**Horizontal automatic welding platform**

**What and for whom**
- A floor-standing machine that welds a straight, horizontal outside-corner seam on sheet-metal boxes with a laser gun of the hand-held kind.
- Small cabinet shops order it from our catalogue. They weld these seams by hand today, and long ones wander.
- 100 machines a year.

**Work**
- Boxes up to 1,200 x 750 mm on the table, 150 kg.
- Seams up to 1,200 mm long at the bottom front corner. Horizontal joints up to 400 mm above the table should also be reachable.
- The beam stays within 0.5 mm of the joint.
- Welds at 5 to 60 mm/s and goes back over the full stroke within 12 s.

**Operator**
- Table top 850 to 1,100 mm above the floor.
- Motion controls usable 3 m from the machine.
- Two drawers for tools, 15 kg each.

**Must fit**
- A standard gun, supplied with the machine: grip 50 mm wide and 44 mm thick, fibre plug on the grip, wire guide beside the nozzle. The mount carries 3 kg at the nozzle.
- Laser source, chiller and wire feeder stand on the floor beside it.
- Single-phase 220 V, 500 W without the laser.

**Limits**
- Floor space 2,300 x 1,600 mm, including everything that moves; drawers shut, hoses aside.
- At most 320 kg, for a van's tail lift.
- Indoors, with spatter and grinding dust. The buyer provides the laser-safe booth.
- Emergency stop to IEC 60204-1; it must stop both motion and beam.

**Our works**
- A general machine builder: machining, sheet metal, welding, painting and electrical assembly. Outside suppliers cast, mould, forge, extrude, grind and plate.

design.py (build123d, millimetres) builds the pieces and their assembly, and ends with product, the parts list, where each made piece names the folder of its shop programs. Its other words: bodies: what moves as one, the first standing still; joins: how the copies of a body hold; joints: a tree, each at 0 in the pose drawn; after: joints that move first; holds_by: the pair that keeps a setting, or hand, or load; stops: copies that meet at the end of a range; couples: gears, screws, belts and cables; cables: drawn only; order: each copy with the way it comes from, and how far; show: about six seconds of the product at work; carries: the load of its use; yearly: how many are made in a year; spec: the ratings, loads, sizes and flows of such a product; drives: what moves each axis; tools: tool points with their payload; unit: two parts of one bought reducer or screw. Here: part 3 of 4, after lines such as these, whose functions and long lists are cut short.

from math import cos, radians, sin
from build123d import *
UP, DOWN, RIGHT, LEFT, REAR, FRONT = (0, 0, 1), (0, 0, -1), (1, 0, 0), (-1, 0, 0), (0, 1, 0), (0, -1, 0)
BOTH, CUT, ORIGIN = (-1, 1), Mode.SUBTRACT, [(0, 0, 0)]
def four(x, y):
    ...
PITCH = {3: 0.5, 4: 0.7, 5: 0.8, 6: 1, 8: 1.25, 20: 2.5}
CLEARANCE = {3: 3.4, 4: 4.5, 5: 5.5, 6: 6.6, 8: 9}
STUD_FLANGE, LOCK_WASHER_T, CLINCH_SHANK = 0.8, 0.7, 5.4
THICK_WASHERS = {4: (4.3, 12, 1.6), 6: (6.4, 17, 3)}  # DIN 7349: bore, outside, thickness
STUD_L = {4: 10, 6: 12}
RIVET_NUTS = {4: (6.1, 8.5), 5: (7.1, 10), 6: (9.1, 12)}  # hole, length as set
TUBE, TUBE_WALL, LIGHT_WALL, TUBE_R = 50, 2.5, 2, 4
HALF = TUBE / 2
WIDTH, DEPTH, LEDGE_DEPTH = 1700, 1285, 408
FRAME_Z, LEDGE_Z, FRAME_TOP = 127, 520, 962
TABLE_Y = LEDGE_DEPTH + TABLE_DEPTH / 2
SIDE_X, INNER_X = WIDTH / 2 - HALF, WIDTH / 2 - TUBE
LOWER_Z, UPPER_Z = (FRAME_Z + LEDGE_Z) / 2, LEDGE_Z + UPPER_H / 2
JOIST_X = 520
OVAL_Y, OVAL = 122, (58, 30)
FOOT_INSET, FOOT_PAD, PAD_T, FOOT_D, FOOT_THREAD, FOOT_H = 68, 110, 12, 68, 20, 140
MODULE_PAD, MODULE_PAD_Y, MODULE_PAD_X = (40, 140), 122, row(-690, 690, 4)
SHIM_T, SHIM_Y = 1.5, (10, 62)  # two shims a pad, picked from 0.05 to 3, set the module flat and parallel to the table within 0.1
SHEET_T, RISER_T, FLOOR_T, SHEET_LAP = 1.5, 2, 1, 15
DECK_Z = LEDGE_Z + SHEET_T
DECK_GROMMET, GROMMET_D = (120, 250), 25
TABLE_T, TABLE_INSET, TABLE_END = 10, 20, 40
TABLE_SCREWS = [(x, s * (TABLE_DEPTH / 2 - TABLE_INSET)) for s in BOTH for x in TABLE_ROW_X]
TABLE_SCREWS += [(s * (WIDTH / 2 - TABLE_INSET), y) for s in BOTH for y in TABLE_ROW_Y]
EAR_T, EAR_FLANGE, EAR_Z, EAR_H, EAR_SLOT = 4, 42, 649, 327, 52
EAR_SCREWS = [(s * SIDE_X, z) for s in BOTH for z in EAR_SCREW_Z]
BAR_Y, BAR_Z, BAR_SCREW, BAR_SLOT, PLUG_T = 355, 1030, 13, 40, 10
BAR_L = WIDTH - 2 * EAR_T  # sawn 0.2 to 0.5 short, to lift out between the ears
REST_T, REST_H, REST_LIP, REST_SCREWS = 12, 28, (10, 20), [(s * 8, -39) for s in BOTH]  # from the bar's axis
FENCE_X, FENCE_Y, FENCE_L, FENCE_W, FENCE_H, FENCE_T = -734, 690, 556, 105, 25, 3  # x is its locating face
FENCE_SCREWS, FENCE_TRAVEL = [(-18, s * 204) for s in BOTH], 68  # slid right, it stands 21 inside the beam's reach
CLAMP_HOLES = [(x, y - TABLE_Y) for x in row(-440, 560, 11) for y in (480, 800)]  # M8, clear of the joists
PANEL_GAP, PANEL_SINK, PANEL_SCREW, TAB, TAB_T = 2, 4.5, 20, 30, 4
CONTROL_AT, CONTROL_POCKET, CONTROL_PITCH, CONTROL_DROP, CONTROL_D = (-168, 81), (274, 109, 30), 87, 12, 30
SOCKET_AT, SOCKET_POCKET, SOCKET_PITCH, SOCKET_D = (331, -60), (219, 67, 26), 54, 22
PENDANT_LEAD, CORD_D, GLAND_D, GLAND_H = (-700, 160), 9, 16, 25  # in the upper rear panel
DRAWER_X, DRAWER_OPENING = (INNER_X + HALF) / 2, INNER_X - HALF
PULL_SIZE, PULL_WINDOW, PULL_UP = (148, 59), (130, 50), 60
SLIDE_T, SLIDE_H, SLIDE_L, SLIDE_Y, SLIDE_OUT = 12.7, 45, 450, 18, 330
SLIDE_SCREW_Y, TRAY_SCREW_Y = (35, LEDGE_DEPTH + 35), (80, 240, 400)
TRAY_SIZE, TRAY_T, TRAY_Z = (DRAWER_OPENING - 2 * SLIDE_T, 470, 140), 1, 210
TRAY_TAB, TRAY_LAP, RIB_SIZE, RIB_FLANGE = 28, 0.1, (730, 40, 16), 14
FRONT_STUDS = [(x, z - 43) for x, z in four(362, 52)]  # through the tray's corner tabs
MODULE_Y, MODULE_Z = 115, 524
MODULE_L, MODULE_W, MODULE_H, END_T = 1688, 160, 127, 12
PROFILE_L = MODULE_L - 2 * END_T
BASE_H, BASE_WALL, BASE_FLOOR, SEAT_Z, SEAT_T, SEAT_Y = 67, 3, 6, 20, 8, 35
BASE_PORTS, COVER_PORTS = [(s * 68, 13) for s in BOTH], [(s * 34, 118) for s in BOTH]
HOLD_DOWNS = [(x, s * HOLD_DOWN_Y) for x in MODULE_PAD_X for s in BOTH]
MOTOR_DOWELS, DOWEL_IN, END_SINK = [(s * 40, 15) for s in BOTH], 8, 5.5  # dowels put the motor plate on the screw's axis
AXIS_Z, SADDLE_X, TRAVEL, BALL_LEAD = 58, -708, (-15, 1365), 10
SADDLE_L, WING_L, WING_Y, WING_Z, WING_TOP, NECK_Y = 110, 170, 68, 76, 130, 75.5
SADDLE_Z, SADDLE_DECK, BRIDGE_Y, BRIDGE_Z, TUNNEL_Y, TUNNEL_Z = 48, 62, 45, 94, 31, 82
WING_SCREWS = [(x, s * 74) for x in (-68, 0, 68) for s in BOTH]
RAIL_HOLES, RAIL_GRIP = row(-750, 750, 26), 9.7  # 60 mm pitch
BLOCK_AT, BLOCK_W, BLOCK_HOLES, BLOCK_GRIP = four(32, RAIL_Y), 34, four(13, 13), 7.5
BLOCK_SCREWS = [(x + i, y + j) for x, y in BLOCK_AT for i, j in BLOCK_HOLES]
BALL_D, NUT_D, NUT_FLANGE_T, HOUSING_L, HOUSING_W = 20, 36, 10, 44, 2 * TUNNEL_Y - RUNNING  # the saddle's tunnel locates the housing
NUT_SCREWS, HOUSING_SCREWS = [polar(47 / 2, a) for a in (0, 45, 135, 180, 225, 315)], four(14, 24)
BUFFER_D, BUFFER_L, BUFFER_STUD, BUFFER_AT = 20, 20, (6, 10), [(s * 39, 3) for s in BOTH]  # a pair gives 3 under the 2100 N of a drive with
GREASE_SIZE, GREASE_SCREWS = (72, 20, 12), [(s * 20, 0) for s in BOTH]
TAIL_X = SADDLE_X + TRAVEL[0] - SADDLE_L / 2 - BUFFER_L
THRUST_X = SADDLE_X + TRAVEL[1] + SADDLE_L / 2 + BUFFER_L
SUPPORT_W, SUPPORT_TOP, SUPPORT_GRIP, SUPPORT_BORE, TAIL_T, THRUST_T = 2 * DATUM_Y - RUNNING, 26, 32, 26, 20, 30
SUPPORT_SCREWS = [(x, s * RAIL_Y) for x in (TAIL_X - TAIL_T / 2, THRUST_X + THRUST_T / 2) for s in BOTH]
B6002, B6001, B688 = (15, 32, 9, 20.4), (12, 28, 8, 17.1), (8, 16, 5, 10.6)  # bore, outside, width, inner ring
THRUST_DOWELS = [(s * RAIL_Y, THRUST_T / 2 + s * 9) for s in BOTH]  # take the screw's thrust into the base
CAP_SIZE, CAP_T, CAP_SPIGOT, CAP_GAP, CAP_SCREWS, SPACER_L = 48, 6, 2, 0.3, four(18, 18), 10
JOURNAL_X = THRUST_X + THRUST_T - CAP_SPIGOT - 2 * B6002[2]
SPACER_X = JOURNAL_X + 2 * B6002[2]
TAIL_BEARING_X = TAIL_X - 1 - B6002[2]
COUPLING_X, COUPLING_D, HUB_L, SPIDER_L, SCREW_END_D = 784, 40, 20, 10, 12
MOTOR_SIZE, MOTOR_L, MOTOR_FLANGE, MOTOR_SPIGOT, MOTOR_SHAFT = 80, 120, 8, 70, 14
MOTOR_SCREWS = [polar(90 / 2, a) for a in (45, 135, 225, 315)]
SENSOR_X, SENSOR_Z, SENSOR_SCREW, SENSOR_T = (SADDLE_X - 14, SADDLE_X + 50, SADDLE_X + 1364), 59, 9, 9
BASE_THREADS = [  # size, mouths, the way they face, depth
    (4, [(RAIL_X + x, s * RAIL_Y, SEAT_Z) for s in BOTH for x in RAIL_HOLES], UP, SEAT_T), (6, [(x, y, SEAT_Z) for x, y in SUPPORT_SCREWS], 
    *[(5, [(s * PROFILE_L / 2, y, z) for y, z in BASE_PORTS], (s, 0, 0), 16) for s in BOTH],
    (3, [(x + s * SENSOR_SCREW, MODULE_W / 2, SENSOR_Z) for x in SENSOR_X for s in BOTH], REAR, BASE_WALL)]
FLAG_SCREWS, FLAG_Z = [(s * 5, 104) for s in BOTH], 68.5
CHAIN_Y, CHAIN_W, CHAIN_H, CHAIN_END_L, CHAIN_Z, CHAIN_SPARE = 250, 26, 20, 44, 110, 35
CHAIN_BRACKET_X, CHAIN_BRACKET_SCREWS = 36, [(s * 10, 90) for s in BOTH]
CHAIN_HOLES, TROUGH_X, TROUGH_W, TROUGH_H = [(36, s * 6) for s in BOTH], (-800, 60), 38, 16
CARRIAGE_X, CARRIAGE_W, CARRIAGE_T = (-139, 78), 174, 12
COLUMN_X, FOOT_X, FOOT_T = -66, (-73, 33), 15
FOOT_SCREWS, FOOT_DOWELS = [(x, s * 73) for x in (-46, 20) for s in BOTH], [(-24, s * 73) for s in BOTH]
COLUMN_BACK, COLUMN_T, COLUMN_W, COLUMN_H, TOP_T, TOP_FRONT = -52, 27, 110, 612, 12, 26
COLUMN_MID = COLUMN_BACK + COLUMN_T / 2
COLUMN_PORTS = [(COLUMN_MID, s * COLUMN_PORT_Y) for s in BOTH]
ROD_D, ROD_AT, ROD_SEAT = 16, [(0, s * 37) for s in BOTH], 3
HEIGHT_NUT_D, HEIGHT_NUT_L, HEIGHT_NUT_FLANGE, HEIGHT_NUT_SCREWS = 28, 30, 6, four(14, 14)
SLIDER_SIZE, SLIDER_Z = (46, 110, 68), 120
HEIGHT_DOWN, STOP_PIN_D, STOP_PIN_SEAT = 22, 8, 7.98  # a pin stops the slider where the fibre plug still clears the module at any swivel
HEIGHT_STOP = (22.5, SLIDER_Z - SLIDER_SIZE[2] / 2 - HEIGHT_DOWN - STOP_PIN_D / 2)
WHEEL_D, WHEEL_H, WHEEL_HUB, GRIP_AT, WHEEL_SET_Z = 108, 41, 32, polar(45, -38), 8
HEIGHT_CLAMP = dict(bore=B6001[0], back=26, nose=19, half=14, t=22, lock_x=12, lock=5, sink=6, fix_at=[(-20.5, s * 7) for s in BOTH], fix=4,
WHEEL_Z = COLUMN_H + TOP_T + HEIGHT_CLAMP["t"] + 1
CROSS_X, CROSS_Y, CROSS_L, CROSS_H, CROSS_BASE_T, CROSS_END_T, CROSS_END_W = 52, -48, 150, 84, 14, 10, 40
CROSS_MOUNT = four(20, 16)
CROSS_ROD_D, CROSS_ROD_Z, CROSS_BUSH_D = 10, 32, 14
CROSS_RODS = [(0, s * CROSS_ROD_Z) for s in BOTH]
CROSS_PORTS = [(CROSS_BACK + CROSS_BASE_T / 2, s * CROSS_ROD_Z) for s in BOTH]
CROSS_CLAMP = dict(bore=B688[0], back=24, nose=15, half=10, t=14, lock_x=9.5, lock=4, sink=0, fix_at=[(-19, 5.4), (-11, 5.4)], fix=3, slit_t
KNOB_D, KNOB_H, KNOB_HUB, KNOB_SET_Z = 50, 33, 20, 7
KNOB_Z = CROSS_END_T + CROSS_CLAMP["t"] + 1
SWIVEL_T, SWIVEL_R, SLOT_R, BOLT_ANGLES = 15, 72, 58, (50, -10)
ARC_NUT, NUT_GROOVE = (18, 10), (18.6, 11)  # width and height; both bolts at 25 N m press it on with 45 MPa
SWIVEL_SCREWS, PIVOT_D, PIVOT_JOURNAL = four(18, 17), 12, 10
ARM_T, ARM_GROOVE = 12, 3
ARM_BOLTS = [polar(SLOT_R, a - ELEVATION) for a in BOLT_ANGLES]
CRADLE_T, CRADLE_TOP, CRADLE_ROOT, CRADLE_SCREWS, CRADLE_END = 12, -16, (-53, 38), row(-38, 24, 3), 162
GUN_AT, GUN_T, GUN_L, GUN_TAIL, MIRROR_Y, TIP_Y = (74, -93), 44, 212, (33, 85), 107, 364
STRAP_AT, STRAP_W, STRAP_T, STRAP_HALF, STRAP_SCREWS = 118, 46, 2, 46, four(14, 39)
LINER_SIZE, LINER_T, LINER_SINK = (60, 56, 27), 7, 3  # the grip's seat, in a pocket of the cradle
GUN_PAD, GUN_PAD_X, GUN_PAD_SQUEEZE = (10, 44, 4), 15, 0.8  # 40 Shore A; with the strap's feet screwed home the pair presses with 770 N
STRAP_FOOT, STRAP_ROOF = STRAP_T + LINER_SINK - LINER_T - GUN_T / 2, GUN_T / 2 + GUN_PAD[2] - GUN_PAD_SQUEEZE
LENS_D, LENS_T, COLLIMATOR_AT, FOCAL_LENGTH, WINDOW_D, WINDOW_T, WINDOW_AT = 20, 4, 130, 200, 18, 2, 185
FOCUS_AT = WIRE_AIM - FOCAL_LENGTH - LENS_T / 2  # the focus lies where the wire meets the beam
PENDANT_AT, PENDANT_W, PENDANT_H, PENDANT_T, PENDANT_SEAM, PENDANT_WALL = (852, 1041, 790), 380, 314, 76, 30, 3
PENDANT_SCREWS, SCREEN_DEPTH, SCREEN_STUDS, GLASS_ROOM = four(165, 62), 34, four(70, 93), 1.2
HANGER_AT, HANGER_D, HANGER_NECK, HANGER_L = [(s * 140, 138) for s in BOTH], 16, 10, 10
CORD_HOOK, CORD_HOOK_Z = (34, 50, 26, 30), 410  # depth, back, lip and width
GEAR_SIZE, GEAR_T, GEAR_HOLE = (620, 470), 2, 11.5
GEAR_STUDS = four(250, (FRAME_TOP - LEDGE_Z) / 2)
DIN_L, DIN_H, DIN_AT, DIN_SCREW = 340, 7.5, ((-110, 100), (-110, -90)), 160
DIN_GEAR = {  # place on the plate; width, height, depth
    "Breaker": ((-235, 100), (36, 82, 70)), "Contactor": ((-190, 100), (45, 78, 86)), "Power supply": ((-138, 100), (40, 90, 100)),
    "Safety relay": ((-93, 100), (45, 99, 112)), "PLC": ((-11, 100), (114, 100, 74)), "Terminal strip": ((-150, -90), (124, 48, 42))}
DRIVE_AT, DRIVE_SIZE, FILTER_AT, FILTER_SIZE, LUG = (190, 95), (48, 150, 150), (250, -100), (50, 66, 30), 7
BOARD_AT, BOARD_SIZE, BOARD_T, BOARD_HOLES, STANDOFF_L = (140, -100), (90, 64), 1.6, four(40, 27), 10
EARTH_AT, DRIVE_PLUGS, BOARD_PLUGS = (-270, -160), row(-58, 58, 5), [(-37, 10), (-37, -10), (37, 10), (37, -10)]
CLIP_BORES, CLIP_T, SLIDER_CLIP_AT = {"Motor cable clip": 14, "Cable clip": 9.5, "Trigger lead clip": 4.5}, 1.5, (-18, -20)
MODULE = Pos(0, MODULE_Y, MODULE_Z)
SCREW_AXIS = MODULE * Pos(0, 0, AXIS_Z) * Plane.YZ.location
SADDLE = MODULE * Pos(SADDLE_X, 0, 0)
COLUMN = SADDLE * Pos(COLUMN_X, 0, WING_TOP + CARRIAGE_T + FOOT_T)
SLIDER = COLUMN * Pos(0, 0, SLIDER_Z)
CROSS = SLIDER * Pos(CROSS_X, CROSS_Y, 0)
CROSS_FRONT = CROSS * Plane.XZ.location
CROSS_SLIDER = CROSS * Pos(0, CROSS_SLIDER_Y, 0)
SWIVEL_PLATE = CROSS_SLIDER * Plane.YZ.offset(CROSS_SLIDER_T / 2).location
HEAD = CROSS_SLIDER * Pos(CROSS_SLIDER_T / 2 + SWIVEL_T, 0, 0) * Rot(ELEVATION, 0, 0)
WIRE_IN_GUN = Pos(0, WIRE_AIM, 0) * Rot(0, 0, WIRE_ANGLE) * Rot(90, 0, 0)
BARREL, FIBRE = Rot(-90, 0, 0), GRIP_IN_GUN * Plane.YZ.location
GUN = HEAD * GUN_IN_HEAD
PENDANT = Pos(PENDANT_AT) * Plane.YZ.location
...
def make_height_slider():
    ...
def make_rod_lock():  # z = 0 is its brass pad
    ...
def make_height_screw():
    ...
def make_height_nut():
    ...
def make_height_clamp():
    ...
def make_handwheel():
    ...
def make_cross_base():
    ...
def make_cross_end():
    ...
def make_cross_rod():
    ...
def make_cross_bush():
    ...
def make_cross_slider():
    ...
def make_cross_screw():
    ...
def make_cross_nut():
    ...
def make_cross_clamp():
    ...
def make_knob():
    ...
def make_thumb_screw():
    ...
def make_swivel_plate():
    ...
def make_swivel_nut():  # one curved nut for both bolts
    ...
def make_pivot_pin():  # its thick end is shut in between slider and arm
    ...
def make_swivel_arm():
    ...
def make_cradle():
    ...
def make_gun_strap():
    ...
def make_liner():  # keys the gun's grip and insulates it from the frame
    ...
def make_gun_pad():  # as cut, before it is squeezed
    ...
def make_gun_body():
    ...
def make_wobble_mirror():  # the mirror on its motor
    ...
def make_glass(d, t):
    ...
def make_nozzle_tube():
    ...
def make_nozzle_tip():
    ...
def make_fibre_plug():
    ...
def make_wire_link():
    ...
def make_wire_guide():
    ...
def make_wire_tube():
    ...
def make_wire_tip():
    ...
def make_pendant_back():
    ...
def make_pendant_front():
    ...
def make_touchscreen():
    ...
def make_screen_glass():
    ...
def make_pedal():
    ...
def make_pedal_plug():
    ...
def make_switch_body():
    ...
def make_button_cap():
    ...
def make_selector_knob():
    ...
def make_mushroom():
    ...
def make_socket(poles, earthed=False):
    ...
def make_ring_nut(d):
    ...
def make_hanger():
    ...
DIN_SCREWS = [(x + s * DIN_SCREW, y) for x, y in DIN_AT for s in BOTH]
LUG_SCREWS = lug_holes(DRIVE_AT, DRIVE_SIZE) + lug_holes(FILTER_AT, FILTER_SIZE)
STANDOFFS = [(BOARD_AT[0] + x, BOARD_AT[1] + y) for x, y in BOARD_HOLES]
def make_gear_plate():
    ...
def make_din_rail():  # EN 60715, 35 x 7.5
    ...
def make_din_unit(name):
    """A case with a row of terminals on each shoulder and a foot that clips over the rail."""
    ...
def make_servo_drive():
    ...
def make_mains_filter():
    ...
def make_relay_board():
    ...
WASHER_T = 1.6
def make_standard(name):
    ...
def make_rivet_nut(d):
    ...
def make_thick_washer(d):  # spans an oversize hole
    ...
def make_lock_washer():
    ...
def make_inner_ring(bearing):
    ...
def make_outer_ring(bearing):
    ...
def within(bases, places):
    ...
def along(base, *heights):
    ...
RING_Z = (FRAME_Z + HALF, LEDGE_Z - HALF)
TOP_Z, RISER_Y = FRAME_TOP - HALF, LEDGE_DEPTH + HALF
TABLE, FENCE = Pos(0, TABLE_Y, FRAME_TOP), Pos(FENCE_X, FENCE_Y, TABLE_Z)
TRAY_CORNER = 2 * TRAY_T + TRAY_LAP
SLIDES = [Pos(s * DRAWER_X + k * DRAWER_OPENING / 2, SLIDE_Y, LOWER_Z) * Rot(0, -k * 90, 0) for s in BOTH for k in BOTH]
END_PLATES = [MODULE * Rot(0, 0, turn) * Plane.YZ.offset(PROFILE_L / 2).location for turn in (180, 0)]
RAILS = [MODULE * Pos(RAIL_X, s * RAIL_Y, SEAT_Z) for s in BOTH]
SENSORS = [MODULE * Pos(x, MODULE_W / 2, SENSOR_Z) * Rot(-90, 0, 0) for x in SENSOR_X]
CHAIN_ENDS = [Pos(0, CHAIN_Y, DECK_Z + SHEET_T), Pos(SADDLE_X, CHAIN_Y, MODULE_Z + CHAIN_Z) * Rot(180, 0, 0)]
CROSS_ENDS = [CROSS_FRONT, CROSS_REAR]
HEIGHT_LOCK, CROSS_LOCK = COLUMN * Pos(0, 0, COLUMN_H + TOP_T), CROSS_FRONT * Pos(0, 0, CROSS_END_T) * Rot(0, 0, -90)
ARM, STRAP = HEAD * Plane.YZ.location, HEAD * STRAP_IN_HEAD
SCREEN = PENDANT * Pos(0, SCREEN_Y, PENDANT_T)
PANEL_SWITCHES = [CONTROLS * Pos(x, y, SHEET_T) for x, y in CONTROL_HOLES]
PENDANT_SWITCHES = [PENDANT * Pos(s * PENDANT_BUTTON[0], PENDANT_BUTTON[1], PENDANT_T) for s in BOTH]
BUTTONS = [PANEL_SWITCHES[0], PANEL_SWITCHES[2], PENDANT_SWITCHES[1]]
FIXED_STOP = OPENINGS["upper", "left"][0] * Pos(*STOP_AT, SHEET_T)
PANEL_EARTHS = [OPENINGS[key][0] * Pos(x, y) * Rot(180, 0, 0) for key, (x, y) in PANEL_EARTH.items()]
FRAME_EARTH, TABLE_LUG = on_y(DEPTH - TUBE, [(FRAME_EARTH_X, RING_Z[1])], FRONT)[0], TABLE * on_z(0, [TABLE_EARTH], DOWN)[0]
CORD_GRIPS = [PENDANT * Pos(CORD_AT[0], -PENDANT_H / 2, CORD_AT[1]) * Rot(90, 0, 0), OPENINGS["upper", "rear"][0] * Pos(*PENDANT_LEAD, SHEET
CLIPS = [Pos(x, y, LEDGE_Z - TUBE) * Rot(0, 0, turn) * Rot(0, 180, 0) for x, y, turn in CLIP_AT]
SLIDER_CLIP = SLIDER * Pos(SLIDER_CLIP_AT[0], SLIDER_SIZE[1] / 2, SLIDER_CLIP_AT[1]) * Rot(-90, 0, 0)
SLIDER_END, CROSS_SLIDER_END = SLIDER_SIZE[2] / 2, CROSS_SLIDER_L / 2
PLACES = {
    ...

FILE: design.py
    "Corner post": [Pos(s * SIDE_X, HALF, LOWER_Z) * Rot(0, -s * 90, 0) for s in BOTH],
    "Centre post": [Pos(0, y, LOWER_Z) * Rot(0, -90, 0) for y in (HALF, RISER_Y)],
    "Inner post": [Pos(s * (INNER_X + HALF / 2), RISER_Y, LOWER_Z) * Rot(0, -s * 90, 0) for s in BOTH],
    "Upper post": [Pos(s * SIDE_X, RISER_Y, UPPER_Z) * Rot(0, -90, 0) for s in BOTH],
    "Rear post": [Pos(s * SIDE_X, DEPTH - HALF, (FRAME_Z + FRAME_TOP) / 2) * Rot(0, -90, 0) for s in BOTH],
    "Cross rail": [*[Pos(0, RISER_Y, z) for z in RING_Z], Pos(0, DEPTH - HALF, RING_Z[1]) * Rot(0, 0, 180)],
    "Table joist": [Pos(x, TABLE_Y, z) * Rot(0, 0, 90) for x, z in ((JOIST_X, RING_Z[1]), (-JOIST_X, TOP_Z), (0, TOP_Z), (JOIST_X, TOP_Z))],
    "Ledge joist": [Pos(x, (TUBE + LEDGE_DEPTH) / 2, MODULE_Z - SHIM_T - PAD_T - HALF) * Rot(0, 0, 90) for x in MODULE_PAD_X],
    "Module pad": [Pos(x, MODULE_PAD_Y, MODULE_Z - SHIM_T - PAD_T) for x in MODULE_PAD_X],
    "Module shim": [MODULE * Pos(x, 0, -SHIM_T) * Rot(0, 0, turn) for x in MODULE_PAD_X for turn in (180, 0)],
    "Levelling foot": (FEET := [Pos(x, DEPTH / 2 + y, 0) for x, y in four(WIDTH / 2 - FOOT_INSET, DEPTH / 2 - FOOT_INSET)]),
    "Foot pad": within(FEET, [Pos(0, 0, FRAME_Z - PAD_T)]),
    "Panel tab": [OPENINGS[key][0] * Pos(x, y, -TAB_T) * Rot(0, 0, 180 * (y > 0)) for key in OPENINGS for x, y in panel_screws(key)],
    "Cord hook": [Pos(s * WIDTH / 2, HALF, CORD_HOOK_Z) * Rot(0, 0, turn) for s, turn in zip(BOTH, (180, 0))],
    "Deck": [Pos(0, 0, LEDGE_Z)],
    "Riser": [Pos(0, LEDGE_DEPTH, DECK_Z) * Plane.XZ.location],
    "Floor panel": [Pos(0, TABLE_Y, FRAME_Z + TUBE)],
    "Table plate": [TABLE],
    "Rivet nut M4": within(SLIDES, on_z(0, [(0, y - SLIDE_Y) for y in SLIDE_SCREW_Y])),
    "Rivet nut M5": on_z(FRAME_TOP, [(x, TABLE_Y + y) for x, y in TABLE_SCREWS]) + within(PENDANT, on_z(WIDTH / 2 - PENDANT_AT[0], HANGER_AT)),
    "Rivet nut M6": on_y(LEDGE_DEPTH, EAR_SCREWS, FRONT),
    "Left ear": [Pos(-WIDTH / 2, LEDGE_DEPTH, EAR_Z)],
    "Right ear": [Pos(WIDTH / 2, LEDGE_DEPTH, EAR_Z)],
    "Stop bar": [Pos(0, BAR_Y, BAR_Z)],
    "Bar plug": along(Pos(0, BAR_Y, BAR_Z) * Plane.YZ.location, -BAR_L / 2, BAR_L / 2 - PLUG_T),
    "Bar rest": along(Pos(0, BAR_Y, BAR_Z) * Plane.YZ.location, -BAR_L / 2, BAR_L / 2 - REST_T),
    "Fence": [FENCE],
    "Control panel": [OPENINGS["upper", "right"][0]],
    "Socket panel": [OPENINGS["lower", "right"][0]],
    **{f"{level.title()} {side} panel": [OPENINGS[level, side][0]] for level, side in OPENINGS if side != "right"},
    "Control pocket": [CONTROLS],
    "Socket pocket": [SOCKETS],
    "Drawer front": DRAWERS,
    "Drawer stud": within(DRAWERS, on_z(SHEET_T, FRONT_STUDS)),
    "Drawer tray": [Pos(s * DRAWER_X, SHEET_T + TRAY_SIZE[1] / 2, TRAY_Z) for s in BOTH],
    "Tray rib": [Pos(s * DRAWER_X, SHEET_T + TRAY_SIZE[1] / 2, TRAY_Z - RIB_SIZE[2]) for s in BOTH],
    "Drawer washer": within(DRAWERS, on_z(SHEET_T + TRAY_CORNER, FRONT_STUDS)),
    "Drawer pull": within(DRAWERS, [Pos(0, PULL_UP, 0)]),
    "Slide channel": SLIDES,
    "Slide runner": SLIDES,
    "Module base": [MODULE],
    "Module washer": within(MODULE, on_z(BASE_FLOOR, HOLD_DOWNS)),
    "Module cover": [MODULE],
    "Tail plate": END_PLATES[:1],
    "Motor plate": END_PLATES[1:],
    "Guide rail": RAILS,
    "Guide block": [SADDLE * Pos(x, y, SEAT_Z) for x, y in BLOCK_AT],
    "Tail block": along(SCREW_AXIS, TAIL_X - TAIL_T),
    "Thrust block": along(SCREW_AXIS, THRUST_X),

    "Bearing cap": along(SCREW_AXIS, THRUST_X + THRUST_T + CAP_GAP),
    "Bearing spacer": along(SCREW_AXIS, SPACER_X),
    "Bearing locknut": along(SCREW_AXIS, SPACER_X + SPACER_L),
    "Circlip": along(SCREW_AXIS, TAIL_BEARING_X - 1),
    **{f"Thrust bearing {ring}": along(SCREW_AXIS, JOURNAL_X, JOURNAL_X + B6002[2]) for ring in ("inner", "outer")},
    **{f"Tail bearing {ring}": along(SCREW_AXIS, TAIL_BEARING_X) for ring in ("inner", "outer")},
    "Ball screw": [SCREW_AXIS],
    "Ball nut": along(SCREW_AXIS, SADDLE_X + HOUSING_L / 2),
    "Nut housing": along(SCREW_AXIS, SADDLE_X),
    "Saddle": [SADDLE],
    "Grease distributor": along(SADDLE, BRIDGE_Z),
    "Screw hub": along(SCREW_AXIS, COUPLING_X),
    "Coupling spider": along(SCREW_AXIS, COUPLING_X + HUB_L),
    "Motor hub": [SCREW_AXIS * Pos(0, 0, COUPLING_X + 2 * HUB_L + SPIDER_L) * Rot(0, 180, 0)],
    "Servo motor": along(SCREW_AXIS, MODULE_L / 2),
    "Servo shaft": along(SCREW_AXIS, MODULE_L / 2),
    "Buffer": within(SCREW_AXIS, on_z(TAIL_X, BUFFER_AT) + on_z(THRUST_X, BUFFER_AT, DOWN)),
    "Sensor": SENSORS,
    "Sensor flag": [SADDLE * Pos(0, MODULE_W / 2, FLAG_Z)],
    "Chain bracket": [SADDLE * Pos(CHAIN_BRACKET_X, MODULE_W / 2, CHAIN_Z)],
    "Chain trough": [Pos(0, CHAIN_Y, DECK_Z)],
    "Chain end": CHAIN_ENDS,
    "Grommet": [Pos(*DECK_GROMMET, LEDGE_Z)],
    "Oval grommet": [Pos(INNER_X, OVAL_Y, RING_Z[1]) * Plane.YZ.location],
    "Clip stud": CLIPS,
    "Clip washer": within(CLIPS, on_z(CLIP_T)),
    "Motor cable clip": CLIPS[:1],
    "Cable clip": CLIPS[1:],
    "Trigger lead clip": [SLIDER_CLIP],
    "Cord grip": CORD_GRIPS,
    "Cord grip nut": [place * Pos(0, 0, -wall) for place, wall in zip(CORD_GRIPS, (PENDANT_WALL + 1, SHEET_T))],
    "Carriage plate": along(SADDLE, WING_TOP),
    "Foot plate": [COLUMN],
    "Column": [COLUMN * Pos(COLUMN_MID, 0, 0)],
    "Top plate": along(COLUMN, COLUMN_H),
    "Height rod": [COLUMN * Pos(x, y) for x, y in ROD_AT],
    "Height screw": [COLUMN],
    **{f"Height bearing {ring}": along(COLUMN, -B6001[2], COLUMN_H) for ring in ("inner", "outer")},
    "Height clamp": [HEIGHT_LOCK],
    "Handwheel": along(COLUMN, WHEEL_Z),
    "Height slider": [SLIDER],
    "Height bush": within(SLIDER, on_z(-SLIDER_END, ROD_AT) + on_z(SLIDER_END, ROD_AT, DOWN)),
    "Height nut": along(SLIDER, -SLIDER_END),
    "Cross base": [CROSS],
    "Cross end": CROSS_ENDS,
    "Cross rod": within(CROSS, on_y(0, CROSS_RODS)),
    "Cross screw": [CROSS_FRONT],
    **{f"Cross bearing {ring}": CROSS_ENDS for ring in ("inner", "outer")},
    "Cross clamp": [CROSS_LOCK],
    "Thumb screw": within(CROSS_LOCK, on_y(-CROSS_CLAMP["half"], [(CROSS_CLAMP["lock_x"], CROSS_CLAMP["t"] / 2)], FRONT)),
    "Knob": along(CROSS_FRONT, KNOB_Z),
    "Cross slider": [CROSS_SLIDER],
    "Cross bush": within(CROSS_SLIDER, on_y(-CROSS_SLIDER_END, CROSS_RODS) + on_y(CROSS_SLIDER_END, CROSS_RODS, FRONT)),
    "Cross nut": within(CROSS_SLIDER, on_y(-CROSS_SLIDER_END, way=FRONT)),
    "Rod lock": within(SLIDER, on_y(ROD_AT[1][1] + ROD_D / 2)) + within(CROSS_SLIDER, on_z(-CROSS_ROD_Z - CROSS_ROD_D / 2, way=DOWN)),
    "Swivel plate": [SWIVEL_PLATE],
    "Pivot pin": [SWIVEL_PLATE],
    "Swivel nut": along(SWIVEL_PLATE, NUT_GROOVE[1] - ARC_NUT[1]),
    "Swivel arm": [ARM],
    "Cradle": [HEAD],
    "Liner": along(STRAP, -GUN_T / 2 - LINER_T),
    "Gun pad": [STRAP * Pos(s * GUN_PAD_X, 0, STRAP_ROOF - GUN_PAD[2]) for s in BOTH],
    "Gun strap": [STRAP],
    **dict.fromkeys(("Gun body", "Wobble mirror", "Wire link"), [GUN]),
    **dict.fromkeys(("Nozzle tube", "Nozzle tip"), [GUN * BARREL]),
    **dict.fromkeys(("Wire guide", "Wire tube", "Wire tip"), [GUN * WIRE_IN_GUN]),
    "Lens": along(GUN * FIBRE, COLLIMATOR_AT) + along(GUN * BARREL, FOCUS_AT),
    "Protective window": along(GUN * BARREL, WINDOW_AT),
    "Fibre plug": [GUN * FIBRE],
    "Hanger": [PENDANT * Pos(x, y, WIDTH / 2 - PENDANT_AT[0]) for x, y in HANGER_AT],
    "Pendant back": [PENDANT],
    "Pendant front": [PENDANT],
    "Touchscreen": [SCREEN],
    "Screen glass": [SCREEN],
    "Push button": BUTTONS,
    "Button cap": BUTTONS,
    "Selector switch": PANEL_SWITCHES[1:2],
    "Selector knob": [PANEL_SWITCHES[1] * Rot(0, 0, 45)],
    "Emergency stop": [PENDANT_SWITCHES[0], FIXED_STOP],
    "Mushroom head": [PENDANT_SWITCHES[0], FIXED_STOP],
    "Switch nut": within(PANEL_SWITCHES, [Pos(0, 0, -SHEET_T)]) + within(PENDANT_SWITCHES, [Pos(0, 0, -PENDANT_WALL)]) + [FIXED_STOP * Pos(0, 0, -SHEET_T)],
    **{name: [SOCKETS * Pos(x, y, SHEET_T)] for name, (x, y) in zip(SOCKET_POLES, SOCKET_HOLES)},
    "Socket nut": [SOCKETS * Pos(x, y) for x, y in SOCKET_HOLES],
    "Pedal": [Pos(DRAWER_X, 120, TRAY_Z + TRAY_T)],
    "Pedal plug": [Pos(DRAWER_X + 160, 170, TRAY_Z + TRAY_T + 12) * Rot(90, 0, 0)],
    "Gear plate": [GEAR],
    "Gear plate stud": within(GEAR, on_z(-GEAR_T, GEAR_STUDS)),
    "Panel earth stud": PANEL_EARTHS,
    "Frame earth stud": [FRAME_EARTH],
    "Gear plate washer": within(GEAR, on_z(0, GEAR_STUDS)),
    "Lock washer": within(GEAR, on_z(0, [EARTH_AT])) + within([*PANEL_EARTHS, FRAME_EARTH], on_z(STUD_FLANGE)) + [TABLE_LUG],
    "DIN rail": [GEAR * Pos(x, y) for x, y in DIN_AT],
    **{name: [GEAR * Pos(*spot)] for name, (spot, _) in DIN_GEAR.items()},
    "Servo drive": [GEAR * Pos(*DRIVE_AT)],
    "Mains filter": [GEAR * Pos(*FILTER_AT)],
    "Relay board": [GEAR * Pos(*BOARD_AT, STANDOFF_L - GEAR_T)],
}

FASTENERS = {  # those on the module, the carriage and the head go in with threadlocker, but for the lock screws and swivel bolts
    "Foot locknut": ("ISO4032 M20", within(FEET, on_z(FRAME_Z - PAD_T, way=DOWN))),
    "Table screw": ("ISO10642 M5x20", within(PLACES["Table plate"], on_z(TABLE_T, TABLE_SCREWS))),
    "Clamp plug": ("ISO4026 M8x8", within(PLACES["Table plate"], on_z(TABLE_T - 1, CLAMP_HOLES))),
    "Ear screw": ("ISO7380 M6x16", on_y(LEDGE_DEPTH - EAR_T, EAR_SCREWS, FRONT)),
    "Bar screw": ("ISO7380 M6x16", [p for s in BOTH for p in on_x(s * WIDTH / 2, [(BAR_Y, BAR_Z + k * BAR_SCREW) for k in BOTH], (s, 0, 0))]),
    "Rest screw": ("ISO7380 M6x16", [p for s in BOTH for p in on_x(s * WIDTH / 2, [(BAR_Y + y, BAR_Z + z) for y, z in REST_SCREWS], (s, 0, 0))]),
    "Fence washer": ("ISO7089 M6", within(FENCE, on_z(FENCE_T, FENCE_SCREWS))),
    "Fence screw": ("ISO4762 M6x16", within(FENCE, on_z(FENCE_T + WASHER_T, FENCE_SCREWS))),
    "Table earth screw": ("ISO4762 M6x10", along(TABLE_LUG, LOCK_WASHER_T)),
    **{f"{side.title()} panel screw": ("ISO7380 M4x6", [p for key in OPENINGS if key[1] == side for p in within(OPENINGS[key][0], on_z(SHEET_T, panel_screws(key)))])
       for side in ("left", "right", "rear")},
    "Drawer nut": ("ISO10511 M4", within(DRAWERS, on_z(SHEET_T + TRAY_CORNER + WASHER_T, FRONT_STUDS))),
    "Corner screw": ("ISO7380 M4x10", within(DRAWERS, on_z(SHEET_T + TRAY_SIZE[1], FRONT_STUDS))),
    "Corner nut": ("ISO10511 M4", within(DRAWERS, on_z(SHEET_T + TRAY_SIZE[1] - TRAY_CORNER, FRONT_STUDS, DOWN))),
    "Slide screw": ("ISO7380 M4x10", within(SLIDES, on_z(1.5, [(0, y - SLIDE_Y) for y in SLIDE_SCREW_Y]))),
    "Tray screw": ("ISO7380 M4x6", within(SLIDES, on_z(SLIDE_T + TRAY_T, [(0, y - SLIDE_Y) for y in TRAY_SCREW_Y]))),
    "Module bolt": ("ISO4762 M6x20", within(MODULE, on_z(BASE_FLOOR + THICK_WASHERS[6][2], HOLD_DOWNS))),
    "Rail screw": ("ISO4762 M4x16", within(RAILS, on_z(RAIL_GRIP, [(x, 0) for x in RAIL_HOLES]))),
    "Support screw": ("ISO4762 M6x40", within(MODULE, on_z(SEAT_Z + SUPPORT_GRIP, SUPPORT_SCREWS))),
    "Thrust dowel": ("ISO2338 5x16", within(MODULE, on_z(SEAT_Z - SEAT_T, [(THRUST_X + x, y) for y, x in THRUST_DOWELS]))),
    "Motor dowel": ("ISO2338 5x16", within(MODULE, on_x(PROFILE_L / 2 - DOWEL_IN, MOTOR_DOWELS))),
    "Cap screw": ("ISO4762 M4x16", within(PLACES["Bearing cap"], on_z(CAP_T, CAP_SCREWS))),
    "Ball nut screw": ("ISO4762 M6x20", within(PLACES["Ball nut"], on_z(NUT_FLANGE_T, NUT_SCREWS))),
    "Block screw": ("ISO4762 M4x12", within(SADDLE, on_z(SADDLE_Z + BLOCK_GRIP, BLOCK_SCREWS))),
    "Housing screw": ("ISO4762 M5x16", within(SADDLE, on_z(BRIDGE_Z - 5.5, HOUSING_SCREWS))),
    "Distributor screw": ("ISO4762 M4x20", within(PLACES["Grease distributor"], on_z(GREASE_SIZE[2], GREASE_SCREWS))),
    "End plate screw": ("ISO4762 M5x20", within(END_PLATES, on_z(END_T - END_SINK, BASE_PORTS))),
    "Cover screw": ("ISO10642 M4x20", within(END_PLATES, on_z(END_T, COVER_PORTS))),
    "Motor screw": ("ISO4762 M6x20", within(PLACES["Servo motor"], on_z(MOTOR_FLANGE, MOTOR_SCREWS))),
    "Sensor screw": ("ISO7380 M3x12", within(SENSORS, on_z(SENSOR_T, [(s * SENSOR_SCREW, 0) for s in BOTH]))),
    "Flag screw": ("ISO7380 M3x8", within(SADDLE, on_y(MODULE_W / 2 + SHEET_T, FLAG_SCREWS))),
    "Bracket screw": ("ISO7380 M4x10", within(SADDLE, on_y(MODULE_W / 2 + RISER_T, [(CHAIN_BRACKET_X + x, z) for x, z in CHAIN_BRACKET_SCREWS]))),
    "Chain screw": ("ISO7380 M4x12", within(CHAIN_ENDS[0], on_z(2, CHAIN_HOLES)) + within(CHAIN_ENDS[1], on_z(-RISER_T, CHAIN_HOLES, DOWN))),
    "Chain nut": ("ISO10511 M4", within(CHAIN_ENDS[0], on_z(-2 * SHEET_T, CHAIN_HOLES, DOWN)) + within(CHAIN_ENDS[1], on_z(2, CHAIN_HOLES))),
    "Clip nut": ("ISO10511 M4", within(CLIPS, on_z(CLIP_T + WASHER_T))),
    "Clip screw": ("ISO7380 M4x8", along(SLIDER_CLIP, CLIP_T)),
    "Carriage screw": ("ISO4762 M5x16", within(PLACES["Carriage plate"], on_z(CARRIAGE_T - 5.5, WING_SCREWS))),
    "Foot dowel": ("ISO2338 5x20", within(COLUMN, on_z(-FOOT_T - 10, FOOT_DOWELS))),
    "Foot screw": ("ISO4762 M6x20", within(COLUMN, on_z(-6.5, FOOT_SCREWS))),
    "Column screw": ("ISO4762 M6x20", within(COLUMN, on_z(6.5 - FOOT_T, COLUMN_PORTS + ROD_AT, DOWN) + on_z(COLUMN_H + TOP_T - 6, COLUMN_PORTS + ROD_AT))),
    "Height stop": (f"ISO2338 {STOP_PIN_D}x35", within(COLUMN, on_x(COLUMN_BACK, [HEIGHT_STOP]))),
    "Height nut screw": ("ISO4762 M4x16", within(PLACES["Height nut"], on_z(-HEIGHT_NUT_FLANGE, HEIGHT_NUT_SCREWS, DOWN))),
    "Height clamp screw": ("ISO4762 M4x25", within(HEIGHT_LOCK, on_z(HEIGHT_CLAMP["t"] - HEIGHT_CLAMP["fix"] - 1, HEIGHT_CLAMP["fix_at"]))),
    "Height lock screw": ("ISO4762 M5x20", within(HEIGHT_LOCK, on_y(HEIGHT_CLAMP["sink"] - HEIGHT_CLAMP["half"], [(HEIGHT_CLAMP["lock_x"], HEIGHT_CLAMP["t"] / 2)], FRONT))),
    "Wheel set screw": ("ISO4026 M5x10", within(PLACES["Handwheel"], on_y(B6001[0] / 2 - 1 + 10, [(0, WHEEL_SET_Z)]))),
    "Cross base screw": ("ISO4762 M5x16", within(SLIDER, on_x(SLIDER_SIZE[0] / 2 + CROSS_BASE_T - 6, CROSS_MOUNT))),
    "Cross end screw": ("ISO10642 M4x20", within(CROSS_ENDS, on_z(CROSS_END_T, CROSS_PORTS + CROSS_RODS))),
    "Cross clamp screw": ("ISO4762 M3x16", within(CROSS_LOCK, on_z(CROSS_CLAMP["t"] - CROSS_CLAMP["fix"] - 1, CROSS_CLAMP["fix_at"]))),
    "Knob set screw": ("ISO4026 M4x6", within(PLACES["Knob"], on_y(B688[0] / 2 - 1 + 6, [(0, KNOB_SET_Z)]))),
    "Swivel screw": ("ISO4762 M5x20", within(SWIVEL_PLATE, on_z(SWIVEL_T - 6, SWIVEL_SCREWS))),
    "Swivel washer": ("ISO7089 M8", within(ARM, on_z(ARM_T, ARM_BOLTS))),
    "Swivel bolt": ("ISO4017 M8x25", within(ARM, on_z(ARM_T + WASHER_T, ARM_BOLTS))),
    "Cradle screw": ("ISO10642 M5x20", within(ARM, on_z(0, [(x, CRADLE_TOP - CRADLE_T / 2) for x in CRADLE_SCREWS], DOWN))),
    "Strap screw": ("ISO7380 M4x12", within(STRAP, on_z(STRAP_FOOT, STRAP_SCREWS))),
    "Hanger screw": ("ISO7380 M5x20", within(PLACES["Hanger"], on_z(HANGER_L))),
    "Screen nut": ("ISO4032 M4", within(SCREEN, on_z(-PENDANT_WALL, SCREEN_STUDS, DOWN))),
    "Pendant screw": ("ISO4762 M4x12", within(PENDANT, on_z(PENDANT_SEAM - 4, PENDANT_SCREWS, DOWN))),
    "Gear plate nut": ("ISO4032 M6", within(GEAR, on_z(THICK_WASHERS[6][2], GEAR_STUDS))),
    "Clinch nut": ("CLINCH M4", within(GEAR, on_z(-GEAR_T, DIN_SCREWS + LUG_SCREWS, DOWN))),
    "Gear screw": ("ISO7380 M4x8", within(GEAR, on_z(1, DIN_SCREWS) + on_z(2, LUG_SCREWS))),
    "Standoff": ("STANDOFF M3x10", within(GEAR, on_z(-GEAR_T, STANDOFFS))),
    "Board screw": ("ISO7380 M3x8", within(PLACES["Relay board"], on_z(BOARD_T, BOARD_HOLES))),
    "Earth stud": ("STUD M6x16", within(GEAR, on_z(-GEAR_T, [EARTH_AT]))),
    "Earth nut": ("ISO4032 M6", within(GEAR, on_z(LOCK_WASHER_T, [EARTH_AT])) + within([*PANEL_EARTHS, FRAME_EARTH], on_z(STUD_FLANGE + LOCK_WASHER_T))),
}
PLACES |= {name: places for name, (_, places) in FASTENERS.items()}


def copies(name, piece=None):
    piece = piece or make_standard(FASTENERS[name][0])
    return [place * piece for place in PLACES[name]]


if __name__ == "__main__":
    assembly = Compound(children=[
        *copies("Long rail", make_long_rail()),  # Long rail
        *copies("Side rail", make_side_rail()),  # Side rail
        *copies("Ledge rail", make_ledge_rail()),  # Ledge rail
        *copies("Cable rail", make_cable_rail()),  # Cable rail
        *copies("Table rail", make_table_rail()),  # Table rail
        *copies("Table side rail", make_table_side_rail()),  # Table side rail
        *copies("Pendant rail", make_pendant_rail()),  # Pendant rail
        *copies("Corner post", make_corner_post()),  # Corner post
        *copies("Centre post", make_centre_post()),  # Centre post
        *copies("Inner post", make_inner_post()),  # Inner post
        *copies("Upper post", make_upper_post()),  # Upper post
        *copies("Rear post", make_rear_post()),  # Rear post
        *copies("Cross rail", make_cross_rail()),  # Cross rail
        *copies("Table joist", make_table_joist()),  # Table joist
        *copies("Ledge joist", make_ledge_joist()),  # Ledge joist
        *copies("Module pad", make_module_pad()),  # Module pad
        *copies("Module shim", make_module_shim()),  # Module shim
        *copies("Levelling foot", make_levelling_foot()),  # Levelling foot
        *copies("Foot pad", make_foot_pad()),  # Foot pad
        *copies("Panel tab", make_panel_tab()),  # Panel tab
        *copies("Cord hook", make_cord_hook()),  # Cord hook
        *copies("Deck", make_deck()),  # Deck
        *copies("Riser", make_riser()),  # Riser
        *copies("Floor panel", make_floor_panel()),  # Floor panel
        *copies("Table plate", make_table_plate()),  # Table plate
        *copies("Left ear", make_left_ear()),  # Left ear
        *copies("Right ear", make_right_ear()),  # Right ear
        *copies("Stop bar", make_stop_bar()),  # Stop bar
        *copies("Bar plug", make_bar_plug()),  # Bar plug
        *copies("Bar rest", make_bar_rest()),  # Bar rest
        *copies("Fence", make_fence()),  # Fence
        *copies("Control panel", make_control_panel()),  # Control panel
        *copies("Socket panel", make_socket_panel()),  # Socket panel
        *copies("Lower left panel", make_lower_left_panel()),  # Lower left panel
        *copies("Lower rear panel", make_lower_rear_panel()),  # Lower rear panel
        *copies("Upper left panel", make_upper_left_panel()),  # Upper left panel
        *copies("Upper rear panel", make_upper_rear_panel()),  # Upper rear panel
        *copies("Control pocket", make_control_pocket()),  # Control pocket
        *copies("Socket pocket", make_socket_pocket()),  # Socket pocket
        *copies("Drawer front", make_drawer_front()),  # Drawer front
        *copies("Drawer tray", make_drawer_tray()),  # Drawer tray
        *copies("Tray rib", make_tray_rib()),  # Tray rib
        *copies("Drawer pull", make_drawer_pull()),  # Drawer pull
        *copies("Slide channel", make_slide_channel()),  # Slide channel
        *copies("Slide runner", make_slide_runner()),  # Slide runner
        *copies("Module base", make_module_base()),  # Module base
        *copies("Module cover", make_module_cover()),  # Module cover
        *copies("Tail plate", make_tail_plate()),  # Tail plate
        *copies("Motor plate", make_motor_plate()),  # Motor plate
        *copies("Guide rail", make_guide_rail()),  # Guide rail
        *copies("Guide block", make_guide_block()),  # Guide block
        *copies("Tail block", make_tail_block()),  # Tail block
        *copies("Thrust block", make_thrust_block()),  # Thrust block
        *copies("Bearing cap", make_bearing_cap()),  # Bearing cap
        *copies("Bearing spacer", make_bearing_spacer()),  # Bearing spacer
        *copies("Bearing locknut", make_locknut()),  # Bearing locknut
        *copies("Circlip", make_circlip()),  # Circlip
        *copies("Thrust bearing inner", make_inner_ring(B6002)),  # Thrust bearing inner
        *copies("Thrust bearing outer", make_outer_ring(B6002)),  # Thrust bearing outer
        *copies("Tail bearing inner", make_inner_ring(B6002)),  # Tail bearing inner
        *copies("Tail bearing outer", make_outer_ring(B6002)),  # Tail bearing outer
        *copies("Ball screw", make_ball_screw()),  # Ball screw
        *copies("Ball nut", make_ball_nut()),  # Ball nut
        *copies("Nut housing", make_nut_housing()),  # Nut housing
        *copies("Saddle", make_saddle()),  # Saddle
        *copies("Grease distributor", make_grease_distributor()),  # Grease distributor
        *copies("Screw hub", make_coupling_hub(SCREW_END_D)),  # Screw hub
        *copies("Coupling spider", make_coupling_spider()),  # Coupling spider
        *copies("Motor hub", make_coupling_hub(MOTOR_SHAFT)),  # Motor hub
        *copies("Servo motor", make_servo_motor()),  # Servo motor
        *copies("Servo shaft", make_servo_shaft()),  # Servo shaft
        *copies("Buffer", make_buffer()),  # Buffer
        *copies("Sensor", make_sensor()),  # Sensor
        *copies("Sensor flag", make_sensor_flag()),  # Sensor flag
        *copies("Chain bracket", make_chain_bracket()),  # Chain bracket
        *copies("Chain trough", make_chain_trough()),  # Chain trough
        *copies("Chain end", make_chain_end()),  # Chain end
        *copies("Grommet", make_grommet()),  # Grommet
        *copies("Oval grommet", make_oval_grommet()),  # Oval grommet
        *copies("Clip stud", make_weld_stud(4)),  # Clip stud
        *copies("Motor cable clip", make_cable_clip("Motor cable clip", 6)),  # Motor cable clip
        *copies("Cable clip", make_cable_clip("Cable clip", 6)),  # Cable clip
        *copies("Trigger lead clip", make_cable_clip("Trigger lead clip", CLEARANCE[4])),  # Trigger lead clip
        *copies("Clip washer", make_thick_washer(4)),  # Clip washer
        *copies("Clip nut"),  # Clip nut
        *copies("Clip screw"),  # Clip screw
        *copies("Cord grip", make_cord_grip()),  # Cord grip

        *copies("Cord grip nut", make_ring_nut(GLAND_D)),  # Cord grip nut
        *copies("Carriage plate", make_carriage_plate()),  # Carriage plate
        *copies("Foot plate", make_foot_plate()),  # Foot plate
        *copies("Column", make_column()),  # Column
        *copies("Top plate", make_top_plate()),  # Top plate
        *copies("Height rod", make_height_rod()),  # Height rod
        *copies("Height screw", make_height_screw()),  # Height screw
        *copies("Height bearing inner", make_inner_ring(B6001)),  # Height bearing inner
        *copies("Height bearing outer", make_outer_ring(B6001)),  # Height bearing outer
        *copies("Height clamp", make_height_clamp()),  # Height clamp
        *copies("Handwheel", make_handwheel()),  # Handwheel
        *copies("Height slider", make_height_slider()),  # Height slider
        *copies("Height bush", make_height_bush()),  # Height bush
        *copies("Height nut", make_height_nut()),  # Height nut
        *copies("Cross base", make_cross_base()),  # Cross base
        *copies("Cross end", make_cross_end()),  # Cross end
        *copies("Cross rod", make_cross_rod()),  # Cross rod
        *copies("Cross screw", make_cross_screw()),  # Cross screw
        *copies("Cross bearing inner", make_inner_ring(B688)),  # Cross bearing inner
        *copies("Cross bearing outer", make_outer_ring(B688)),  # Cross bearing outer
        *copies("Cross clamp", make_cross_clamp()),  # Cross clamp
        *copies("Thumb screw", make_thumb_screw()),  # Thumb screw
        *copies("Knob", make_knob()),  # Knob
        *copies("Cross slider", make_cross_slider()),  # Cross slider
        *copies("Cross bush", make_cross_bush()),  # Cross bush
        *copies("Cross nut", make_cross_nut()),  # Cross nut
        *copies("Rod lock", make_rod_lock()),  # Rod lock
        *copies("Swivel plate", make_swivel_plate()),  # Swivel plate
        *copies("Pivot pin", make_pivot_pin()),  # Pivot pin
        *copies("Swivel nut", make_swivel_nut()),  # Swivel nut
        *copies("Swivel arm", make_swivel_arm()),  # Swivel arm
        *copies("Cradle", make_cradle()),  # Cradle
        *copies("Liner", make_liner()),  # Liner
        *copies("Gun pad", make_gun_pad()),  # Gun pad
        *copies("Gun strap", make_gun_strap()),  # Gun strap
        *copies("Gun body", make_gun_body()),  # Gun body
        *copies("Wobble mirror", make_wobble_mirror()),  # Wobble mirror
        *copies("Wire link", make_wire_link()),  # Wire link
        *copies("Nozzle tube", make_nozzle_tube()),  # Nozzle tube
        *copies("Nozzle tip", make_nozzle_tip()),  # Nozzle tip
        *copies("Wire guide", make_wire_guide()),  # Wire guide
        *copies("Wire tube", make_wire_tube()),  # Wire tube
        *copies("Wire tip", make_wire_tip()),  # Wire tip
        *copies("Lens", make_glass(LENS_D, LENS_T)),  # Lens
        *copies("Protective window", make_glass(WINDOW_D, WINDOW_T)),  # Protective window
        *copies("Fibre plug", make_fibre_plug()),  # Fibre plug
        *copies("Hanger", make_hanger()),  # Hanger
        *copies("Pendant back", make_pendant_back()),  # Pendant back
        *copies("Pendant front", make_pendant_front()),  # Pendant front
        *copies("Touchscreen", make_touchscreen()),  # Touchscreen
        *copies("Screen glass", make_screen_glass()),  # Screen glass
        *copies("Push button", make_switch_body()),  # Push button
        *copies("Button cap", make_button_cap()),  # Button cap
        *copies("Selector switch", make_switch_body()),  # Selector switch
        *copies("Selector knob", make_selector_knob()),  # Selector knob
        *copies("Emergency stop", make_switch_body()),  # Emergency stop
        *copies("Mushroom head", make_mushroom()),  # Mushroom head
        *copies("Switch nut", make_ring_nut(CONTROL_D)),  # Switch nut
        *copies("Mains inlet", make_socket(SOCKET_POLES["Mains inlet"], earthed=True)),  # Mains inlet
        *copies("Pedal socket", make_socket(SOCKET_POLES["Pedal socket"])),  # Pedal socket
        *copies("Welder socket", make_socket(SOCKET_POLES["Welder socket"])),  # Welder socket
        *copies("Socket nut", make_ring_nut(SOCKET_D)),  # Socket nut
        *copies("Pedal", make_pedal()),  # Pedal
        *copies("Pedal plug", make_pedal_plug()),  # Pedal plug
        *copies("Gear plate", make_gear_plate()),  # Gear plate
        *copies("DIN rail", make_din_rail()),  # DIN rail
        *copies("Breaker", make_din_unit("Breaker")),  # Breaker
        *copies("Contactor", make_din_unit("Contactor")),  # Contactor
        *copies("Power supply", make_din_unit("Power supply")),  # Power supply
        *copies("Safety relay", make_din_unit("Safety relay")),  # Safety relay
        *copies("PLC", make_din_unit("PLC")),  # PLC
        *copies("Terminal strip", make_din_unit("Terminal strip")),  # Terminal strip
        *copies("Servo drive", make_servo_drive()),  # Servo drive
        *copies("Mains filter", make_mains_filter()),  # Mains filter
        *copies("Relay board", make_relay_board()),  # Relay board
        *copies("Rivet nut M4", make_rivet_nut(4)),  # Rivet nut M4
        *copies("Rivet nut M5", make_rivet_nut(5)),  # Rivet nut M5
        *copies("Rivet nut M6", make_rivet_nut(6)),  # Rivet nut M6
        *copies("Foot locknut"),  # Foot locknut
        *copies("Table screw"),  # Table screw
        *copies("Clamp plug"),  # Clamp plug
        *copies("Table earth screw"),  # Table earth screw
        *copies("Ear screw"),  # Ear screw
        *copies("Bar screw"),  # Bar screw
        *copies("Rest screw"),  # Rest screw
        *copies("Fence screw"),  # Fence screw
        *copies("Fence washer"),  # Fence washer
        *copies("Left panel screw"),  # Left panel screw
        *copies("Right panel screw"),  # Right panel screw
        *copies("Rear panel screw"),  # Rear panel screw
        *copies("Drawer stud", make_weld_stud(4)),  # Drawer stud
        *copies("Drawer washer", make_thick_washer(4)),  # Drawer washer
        *copies("Drawer nut"),  # Drawer nut
        *copies("Corner screw"),  # Corner screw
        *copies("Corner nut"),  # Corner nut
        *copies("Slide screw"),  # Slide screw
        *copies("Tray screw"),  # Tray screw
        *copies("Module bolt"),  # Module bolt
        *copies("Module washer", make_thick_washer(6)),  # Module washer
        *copies("Rail screw"),  # Rail screw
        *copies("Support screw"),  # Support screw
        *copies("Thrust dowel"),  # Thrust dowel
        *copies("Motor dowel"),  # Motor dowel
        *copies("Cap screw"),  # Cap screw
        *copies("Ball nut screw"),  # Ball nut screw
        *copies("Block screw"),  # Block screw
        *copies("Housing screw"),  # Housing screw
        *copies("Distributor screw"),  # Distributor screw
        *copies("End plate screw"),  # End plate screw
        *copies("Cover screw"),  # Cover screw
        *copies("Motor screw"),  # Motor screw
        *copies("Sensor screw"),  # Sensor screw
        *copies("Flag screw"),  # Flag screw
        *copies("Bracket screw"),  # Bracket screw
        *copies("Chain screw"),  # Chain screw
        *copies("Chain nut"),  # Chain nut
        *copies("Carriage screw"),  # Carriage screw
        *copies("Foot dowel"),  # Foot dowel
        *copies("Foot screw"),  # Foot screw
        *copies("Column screw"),  # Column screw
        *copies("Height stop"),  # Height stop
        *copies("Height nut screw"),  # Height nut screw
        *copies("Height clamp screw"),  # Height clamp screw
        *copies("Height lock screw"),  # Height lock screw
        *copies("Wheel set screw"),  # Wheel set screw
        *copies("Cross base screw"),  # Cross base screw
        *copies("Cross end screw"),  # Cross end screw
        *copies("Cross clamp screw"),  # Cross clamp screw
        *copies("Knob set screw"),  # Knob set screw
        *copies("Swivel screw"),  # Swivel screw
        *copies("Swivel washer"),  # Swivel washer
        *copies("Swivel bolt"),  # Swivel bolt
        *copies("Cradle screw"),  # Cradle screw
        *copies("Strap screw"),  # Strap screw
        *copies("Hanger screw"),  # Hanger screw
        *copies("Screen nut"),  # Screen nut
        *copies("Pendant screw"),  # Pendant screw
        *copies("Gear plate stud", make_weld_stud(6)),  # Gear plate stud
        *copies("Panel earth stud", make_weld_stud(6)),  # Panel earth stud
        *copies("Frame earth stud", make_weld_stud(6)),  # Frame earth stud
        *copies("Lock washer", make_lock_washer()),  # Lock washer
        *copies("Gear plate washer", make_thick_washer(6)),  # Gear plate washer
        *copies("Gear plate nut"),  # Gear plate nut
        *copies("Clinch nut"),  # Clinch nut
        *copies("Gear screw"),  # Gear screw
        *copies("Standoff"),  # Standoff
        *copies("Board screw"),  # Board screw
        *copies("Earth stud"),  # Earth stud
        *copies("Earth nut"),  # Earth nut
    ])


# ======== The product
def every(*names):
    return [f"{name}-{k + 1}" for name in names for k in range(len(PLACES[name]))]


def some(name, *numbers):
    return [f"{name}-{k}" for k in numbers]


def spot(place, x=0, y=0, z=0):
    return [round(v, 2) for v in (place * Pos(x, y, z)).position]


def made(material, finish, *names):
    return {name: {"folder": name.lower().replace(" ", "_"), "material": material, "finish": finish} for name in names}


def bought(name, finish, material, grams, *threads):
    return {"bought": name, "finish": finish, "material": material, "grams": grams} | ({"threads": list(threads)} if threads else {})


def thread(d, start, end, male=False, pitch=None):
    start, end = [list(p) if isinstance(p, tuple) else [0, 0, p] for p in (start, end)]
    return {"male": male, "d": d, "pitch": pitch or PITCH[d], "from": start, "to": end}


BLUE, WHITE, SILVER, BLACK, GREY = "#26346b paint", "#e6e6e6 paint", "aluminium", "#222222 anodised", "#7c8484 plastic"
SERVO = "AC servo motor 220 V 400 W, 1.27 N m, 3000 rpm, 80 mm flange, 17-bit encoder"
BALL_SCREW, GUIDE, COUPLING = "rolled ball screw 20 x 10 with flanged nut and machined ends", "profile rail guide HGH15CA, 1520 long", "jaw coupling 40 x 50 with clamp hubs, bores 12 and 14"
THRUST_BEARING = "angular-contact ball bearing 7002-2RS, sealed on both sides, of a matched back-to-back pair (DB) with light preload"
HEIGHT_SCREW, CROSS_SCREW = "self-locking rolled lead screw Tr18x4 with flanged bronze nut and machined ends", "self-locking rolled lead screw Tr12x2 with round bronze nut and machined ends"
LASER_GUN, SLIDE = f"laser welding gun with wobble mirror, {FOCAL_LENGTH} mm focus, wire guide and QBH fibre plug", "ball-bearing drawer slide 45 x 450 with a hold-in detent"
CASE, HMI = "hand-held case for a 10 inch touchscreen", "touchscreen 10 inch, 24 V 7 W"
BUTTON, SELECTOR, STOP = "push button 30 mm, green, 24 V 3 A", "rotary main switch 30 mm, two-pole disconnector, 250 V 20 A", "emergency stop button 30 mm, two NC contacts, 24 V 3 A"

PIECES = {
    **made("mild steel S235", BLUE, "Long rail", "Side rail", "Ledge rail", "Cable rail", "Table rail", "Table side rail", "Pendant rail", "Corner post", "Centre post", "Inner post",
           "Upper post", "Rear post", "Cross rail", "Table joist", "Ledge joist", "Module pad", "Foot pad", "Panel tab", "Left ear", "Right ear", "Stop bar", "Bar plug", "Bar rest", "Cord hook", "Fence"),
    **made("steel DC01", BLUE, "Deck", "Riser", "Floor panel", "Chain trough"),
    **made("structural steel S355", BLUE, "Gun strap"),
    **made("steel DC01", WHITE, "Control panel", "Socket panel", "Upper left panel", "Lower left panel", "Upper rear panel", "Lower rear panel", "Control pocket",
           "Socket pocket", "Drawer front", "Drawer tray", "Tray rib"),
    **made("steel DC01", "zinc steel", "Sensor flag", "Chain bracket"),
    **made("galvanised steel DX51D", "zinc steel", "Gear plate"),
    **made("aluminium 6063-T6", SILVER, "Module cover", "Column"),
    **made("aluminium 6061-T6", SILVER, "Table plate", "Tail plate", "Motor plate", "Tail block", "Thrust block", "Bearing cap", "Nut housing", "Saddle", "Top plate",
           "Height clamp", "Cross base", "Cross end", "Cross clamp", "Hanger"),
    **made("aluminium 6061-T6", BLACK, "Carriage plate", "Foot plate", "Height slider", "Cross slider", "Swivel plate", "Swivel arm", "Cradle"),
    **made("hardened shaft steel", "steel", "Height rod", "Cross rod"),
    **made("steel C45", "blackened steel", "Bearing spacer", "Pivot pin"),
    **made("phosphor bronze", "bronze", "Height bush", "Cross bush"),
    **made("phenolic laminate", "#2a1c14 plastic", "Liner"),
    **made("silicone", "black rubber", "Gun pad"),
    **made("structural steel S355", "zinc steel", "Swivel nut"),
    **made("stainless steel 304", "stainless steel", "Module shim"),
    **made("FR4", "green plastic", "Relay board"),
    **{name: {"bought": standard} for name, (standard, _) in FASTENERS.items()},
    **{f"{name} bearing {ring}": {"bought": f"BEARING {size}"} for name, size in (("Tail", 6002), ("Height", 6001), ("Cross", 688)) for ring in ("inner", "outer")},
    "Thrust bearing inner": bought(THRUST_BEARING, "steel", "steel", 10),
    "Thrust bearing outer": bought(THRUST_BEARING, "steel", "steel", 20),
    "Bearing locknut": bought("self-locking bearing nut M15x1", "blackened steel", "steel", 15, thread(B6002[0], 0, 8, pitch=1)),
    "Circlip": bought("circlip DIN 471 15", "blackened steel", "spring steel", 1) | {"flexible": True},
    "Levelling foot": bought("levelling foot M20 with 68 mm pad", "chrome", "steel", 620, thread(FOOT_THREAD, 43, FOOT_H, True)),
    **{name: bought(f"weld stud ISO 13918 PT M{d}x{STUD_L[d]}", "steel", "mild steel S235", grams, thread(d, STUD_FLANGE, STUD_FLANGE + STUD_L[d], True))
       for name, d, grams in (("Drawer stud", 4, 1), ("Clip stud", 4, 1), ("Gear plate stud", 6, 3), ("Panel earth stud", 6, 3), ("Frame earth stud", 6, 3))},
    **{f"Rivet nut M{d}": bought(f"blind rivet nut M{d} with a small countersunk head", "zinc steel", "steel", d - 3, thread(d, -TUBE_WALL - 1, -length)) | {"set": True}
       for d, (_, length) in RIVET_NUTS.items()},
    **{name: bought("thick washer DIN 7349 4.3", "zinc steel", "steel", 1.2) for name in ("Drawer washer", "Clip washer")},
    **{name: bought("thick washer DIN 7349 6.4", "zinc steel", "steel", 4.6) for name in ("Module washer", "Gear plate washer")},
    "Lock washer": bought("toothed lock washer DIN 6797 A 6.4", "zinc steel", "steel", 0.3),
    "Drawer pull": bought("recessed snap-in pull 148 x 59", "#d2d4d4 plastic", "ABS", 55),
    "Slide channel": bought(SLIDE, "zinc steel", "steel", 280),
    "Slide runner": bought(SLIDE, "zinc steel", "steel", 220, *[thread(4, (0, y - SLIDE_Y, SLIDE_T), (0, y - SLIDE_Y, SLIDE_T - 2)) for y in TRAY_SCREW_Y]),
    "Module base": bought("linear-module base profile 160 x 67, 1664 long, with milled seats and machined ends", SILVER, "aluminium 6063-T6", 10200,
                          *[thread(d, mouth, tuple(Vector(mouth) - Vector(way) * depth)) for d, mouths, way, depth in BASE_THREADS for mouth in mouths]),
    "Grease distributor": bought("grease distributor with a funnel nipple and five metered outlets for 3 mm tube", SILVER, "aluminium", 60),
    "Guide rail": bought(GUIDE, "steel", "steel", 2200),
    "Guide block": bought(GUIDE, "steel", "steel", 180, *[thread(4, (x, y, SADDLE_Z - SEAT_Z), (x, y, SADDLE_Z - SEAT_Z - 5)) for x, y in BLOCK_HOLES]),
    "Ball screw": bought(BALL_SCREW, "steel", "steel", 3600, thread(B6002[0], SPACER_X + SPACER_L - 3, COUPLING_X - 2, True, 1)),
    "Ball nut": bought(BALL_SCREW, "steel", "steel", 380),
    "Screw hub": bought(COUPLING, SILVER, "aluminium", 70),
    "Motor hub": bought(COUPLING, SILVER, "aluminium", 68),
    "Coupling spider": bought(COUPLING, "red plastic", "TPU", 6),
    "Servo motor": bought(SERVO, "#333333 paint", "aluminium", 1700),
    "Servo shaft": bought(SERVO, "steel", "steel", 400),
    "Buffer": bought("polyurethane buffer 20 x 20, 90 Shore A, 1500 N, with M6 stud", "black rubber", "TPU", 14, thread(BUFFER_STUD[0], 0, -BUFFER_STUD[1], True)),
    "Sensor": bought("inductive proximity sensor 24 V 10 mA, top sensing, 3 mm", "black plastic", "PBT-GF30", 15),
    "Chain end": bought("end link, sold with its drag chain 20 x 26, radius 45, 920 long", "black plastic", "PA6", 8),
    "Grommet": bought("rubber grommet for a 25 mm hole", "black rubber", "rubber", 3),
    **{name: bought(f"cable clamp, P-shaped, {bore:g} mm", "black plastic", "PA6", 2) for name, bore in CLIP_BORES.items()},
    "Cord grip": bought("cable gland M16x1.5 for a 9 mm cable", "black plastic", "PA6", 7, thread(GLAND_D, 0, -10, True, 1.5)),
    "Cord grip nut": bought("ring nut M16x1.5", "black plastic", "PA6", 1, thread(GLAND_D, 0, -5, pitch=1.5)),
    "Oval grommet": bought("rubber grommet for an oval hole 58 x 30", "black rubber", "rubber", 7),
    "Height screw": bought(HEIGHT_SCREW, "steel", "steel", 1010),
    "Height nut": bought(HEIGHT_SCREW, "bronze", "bronze", 150),
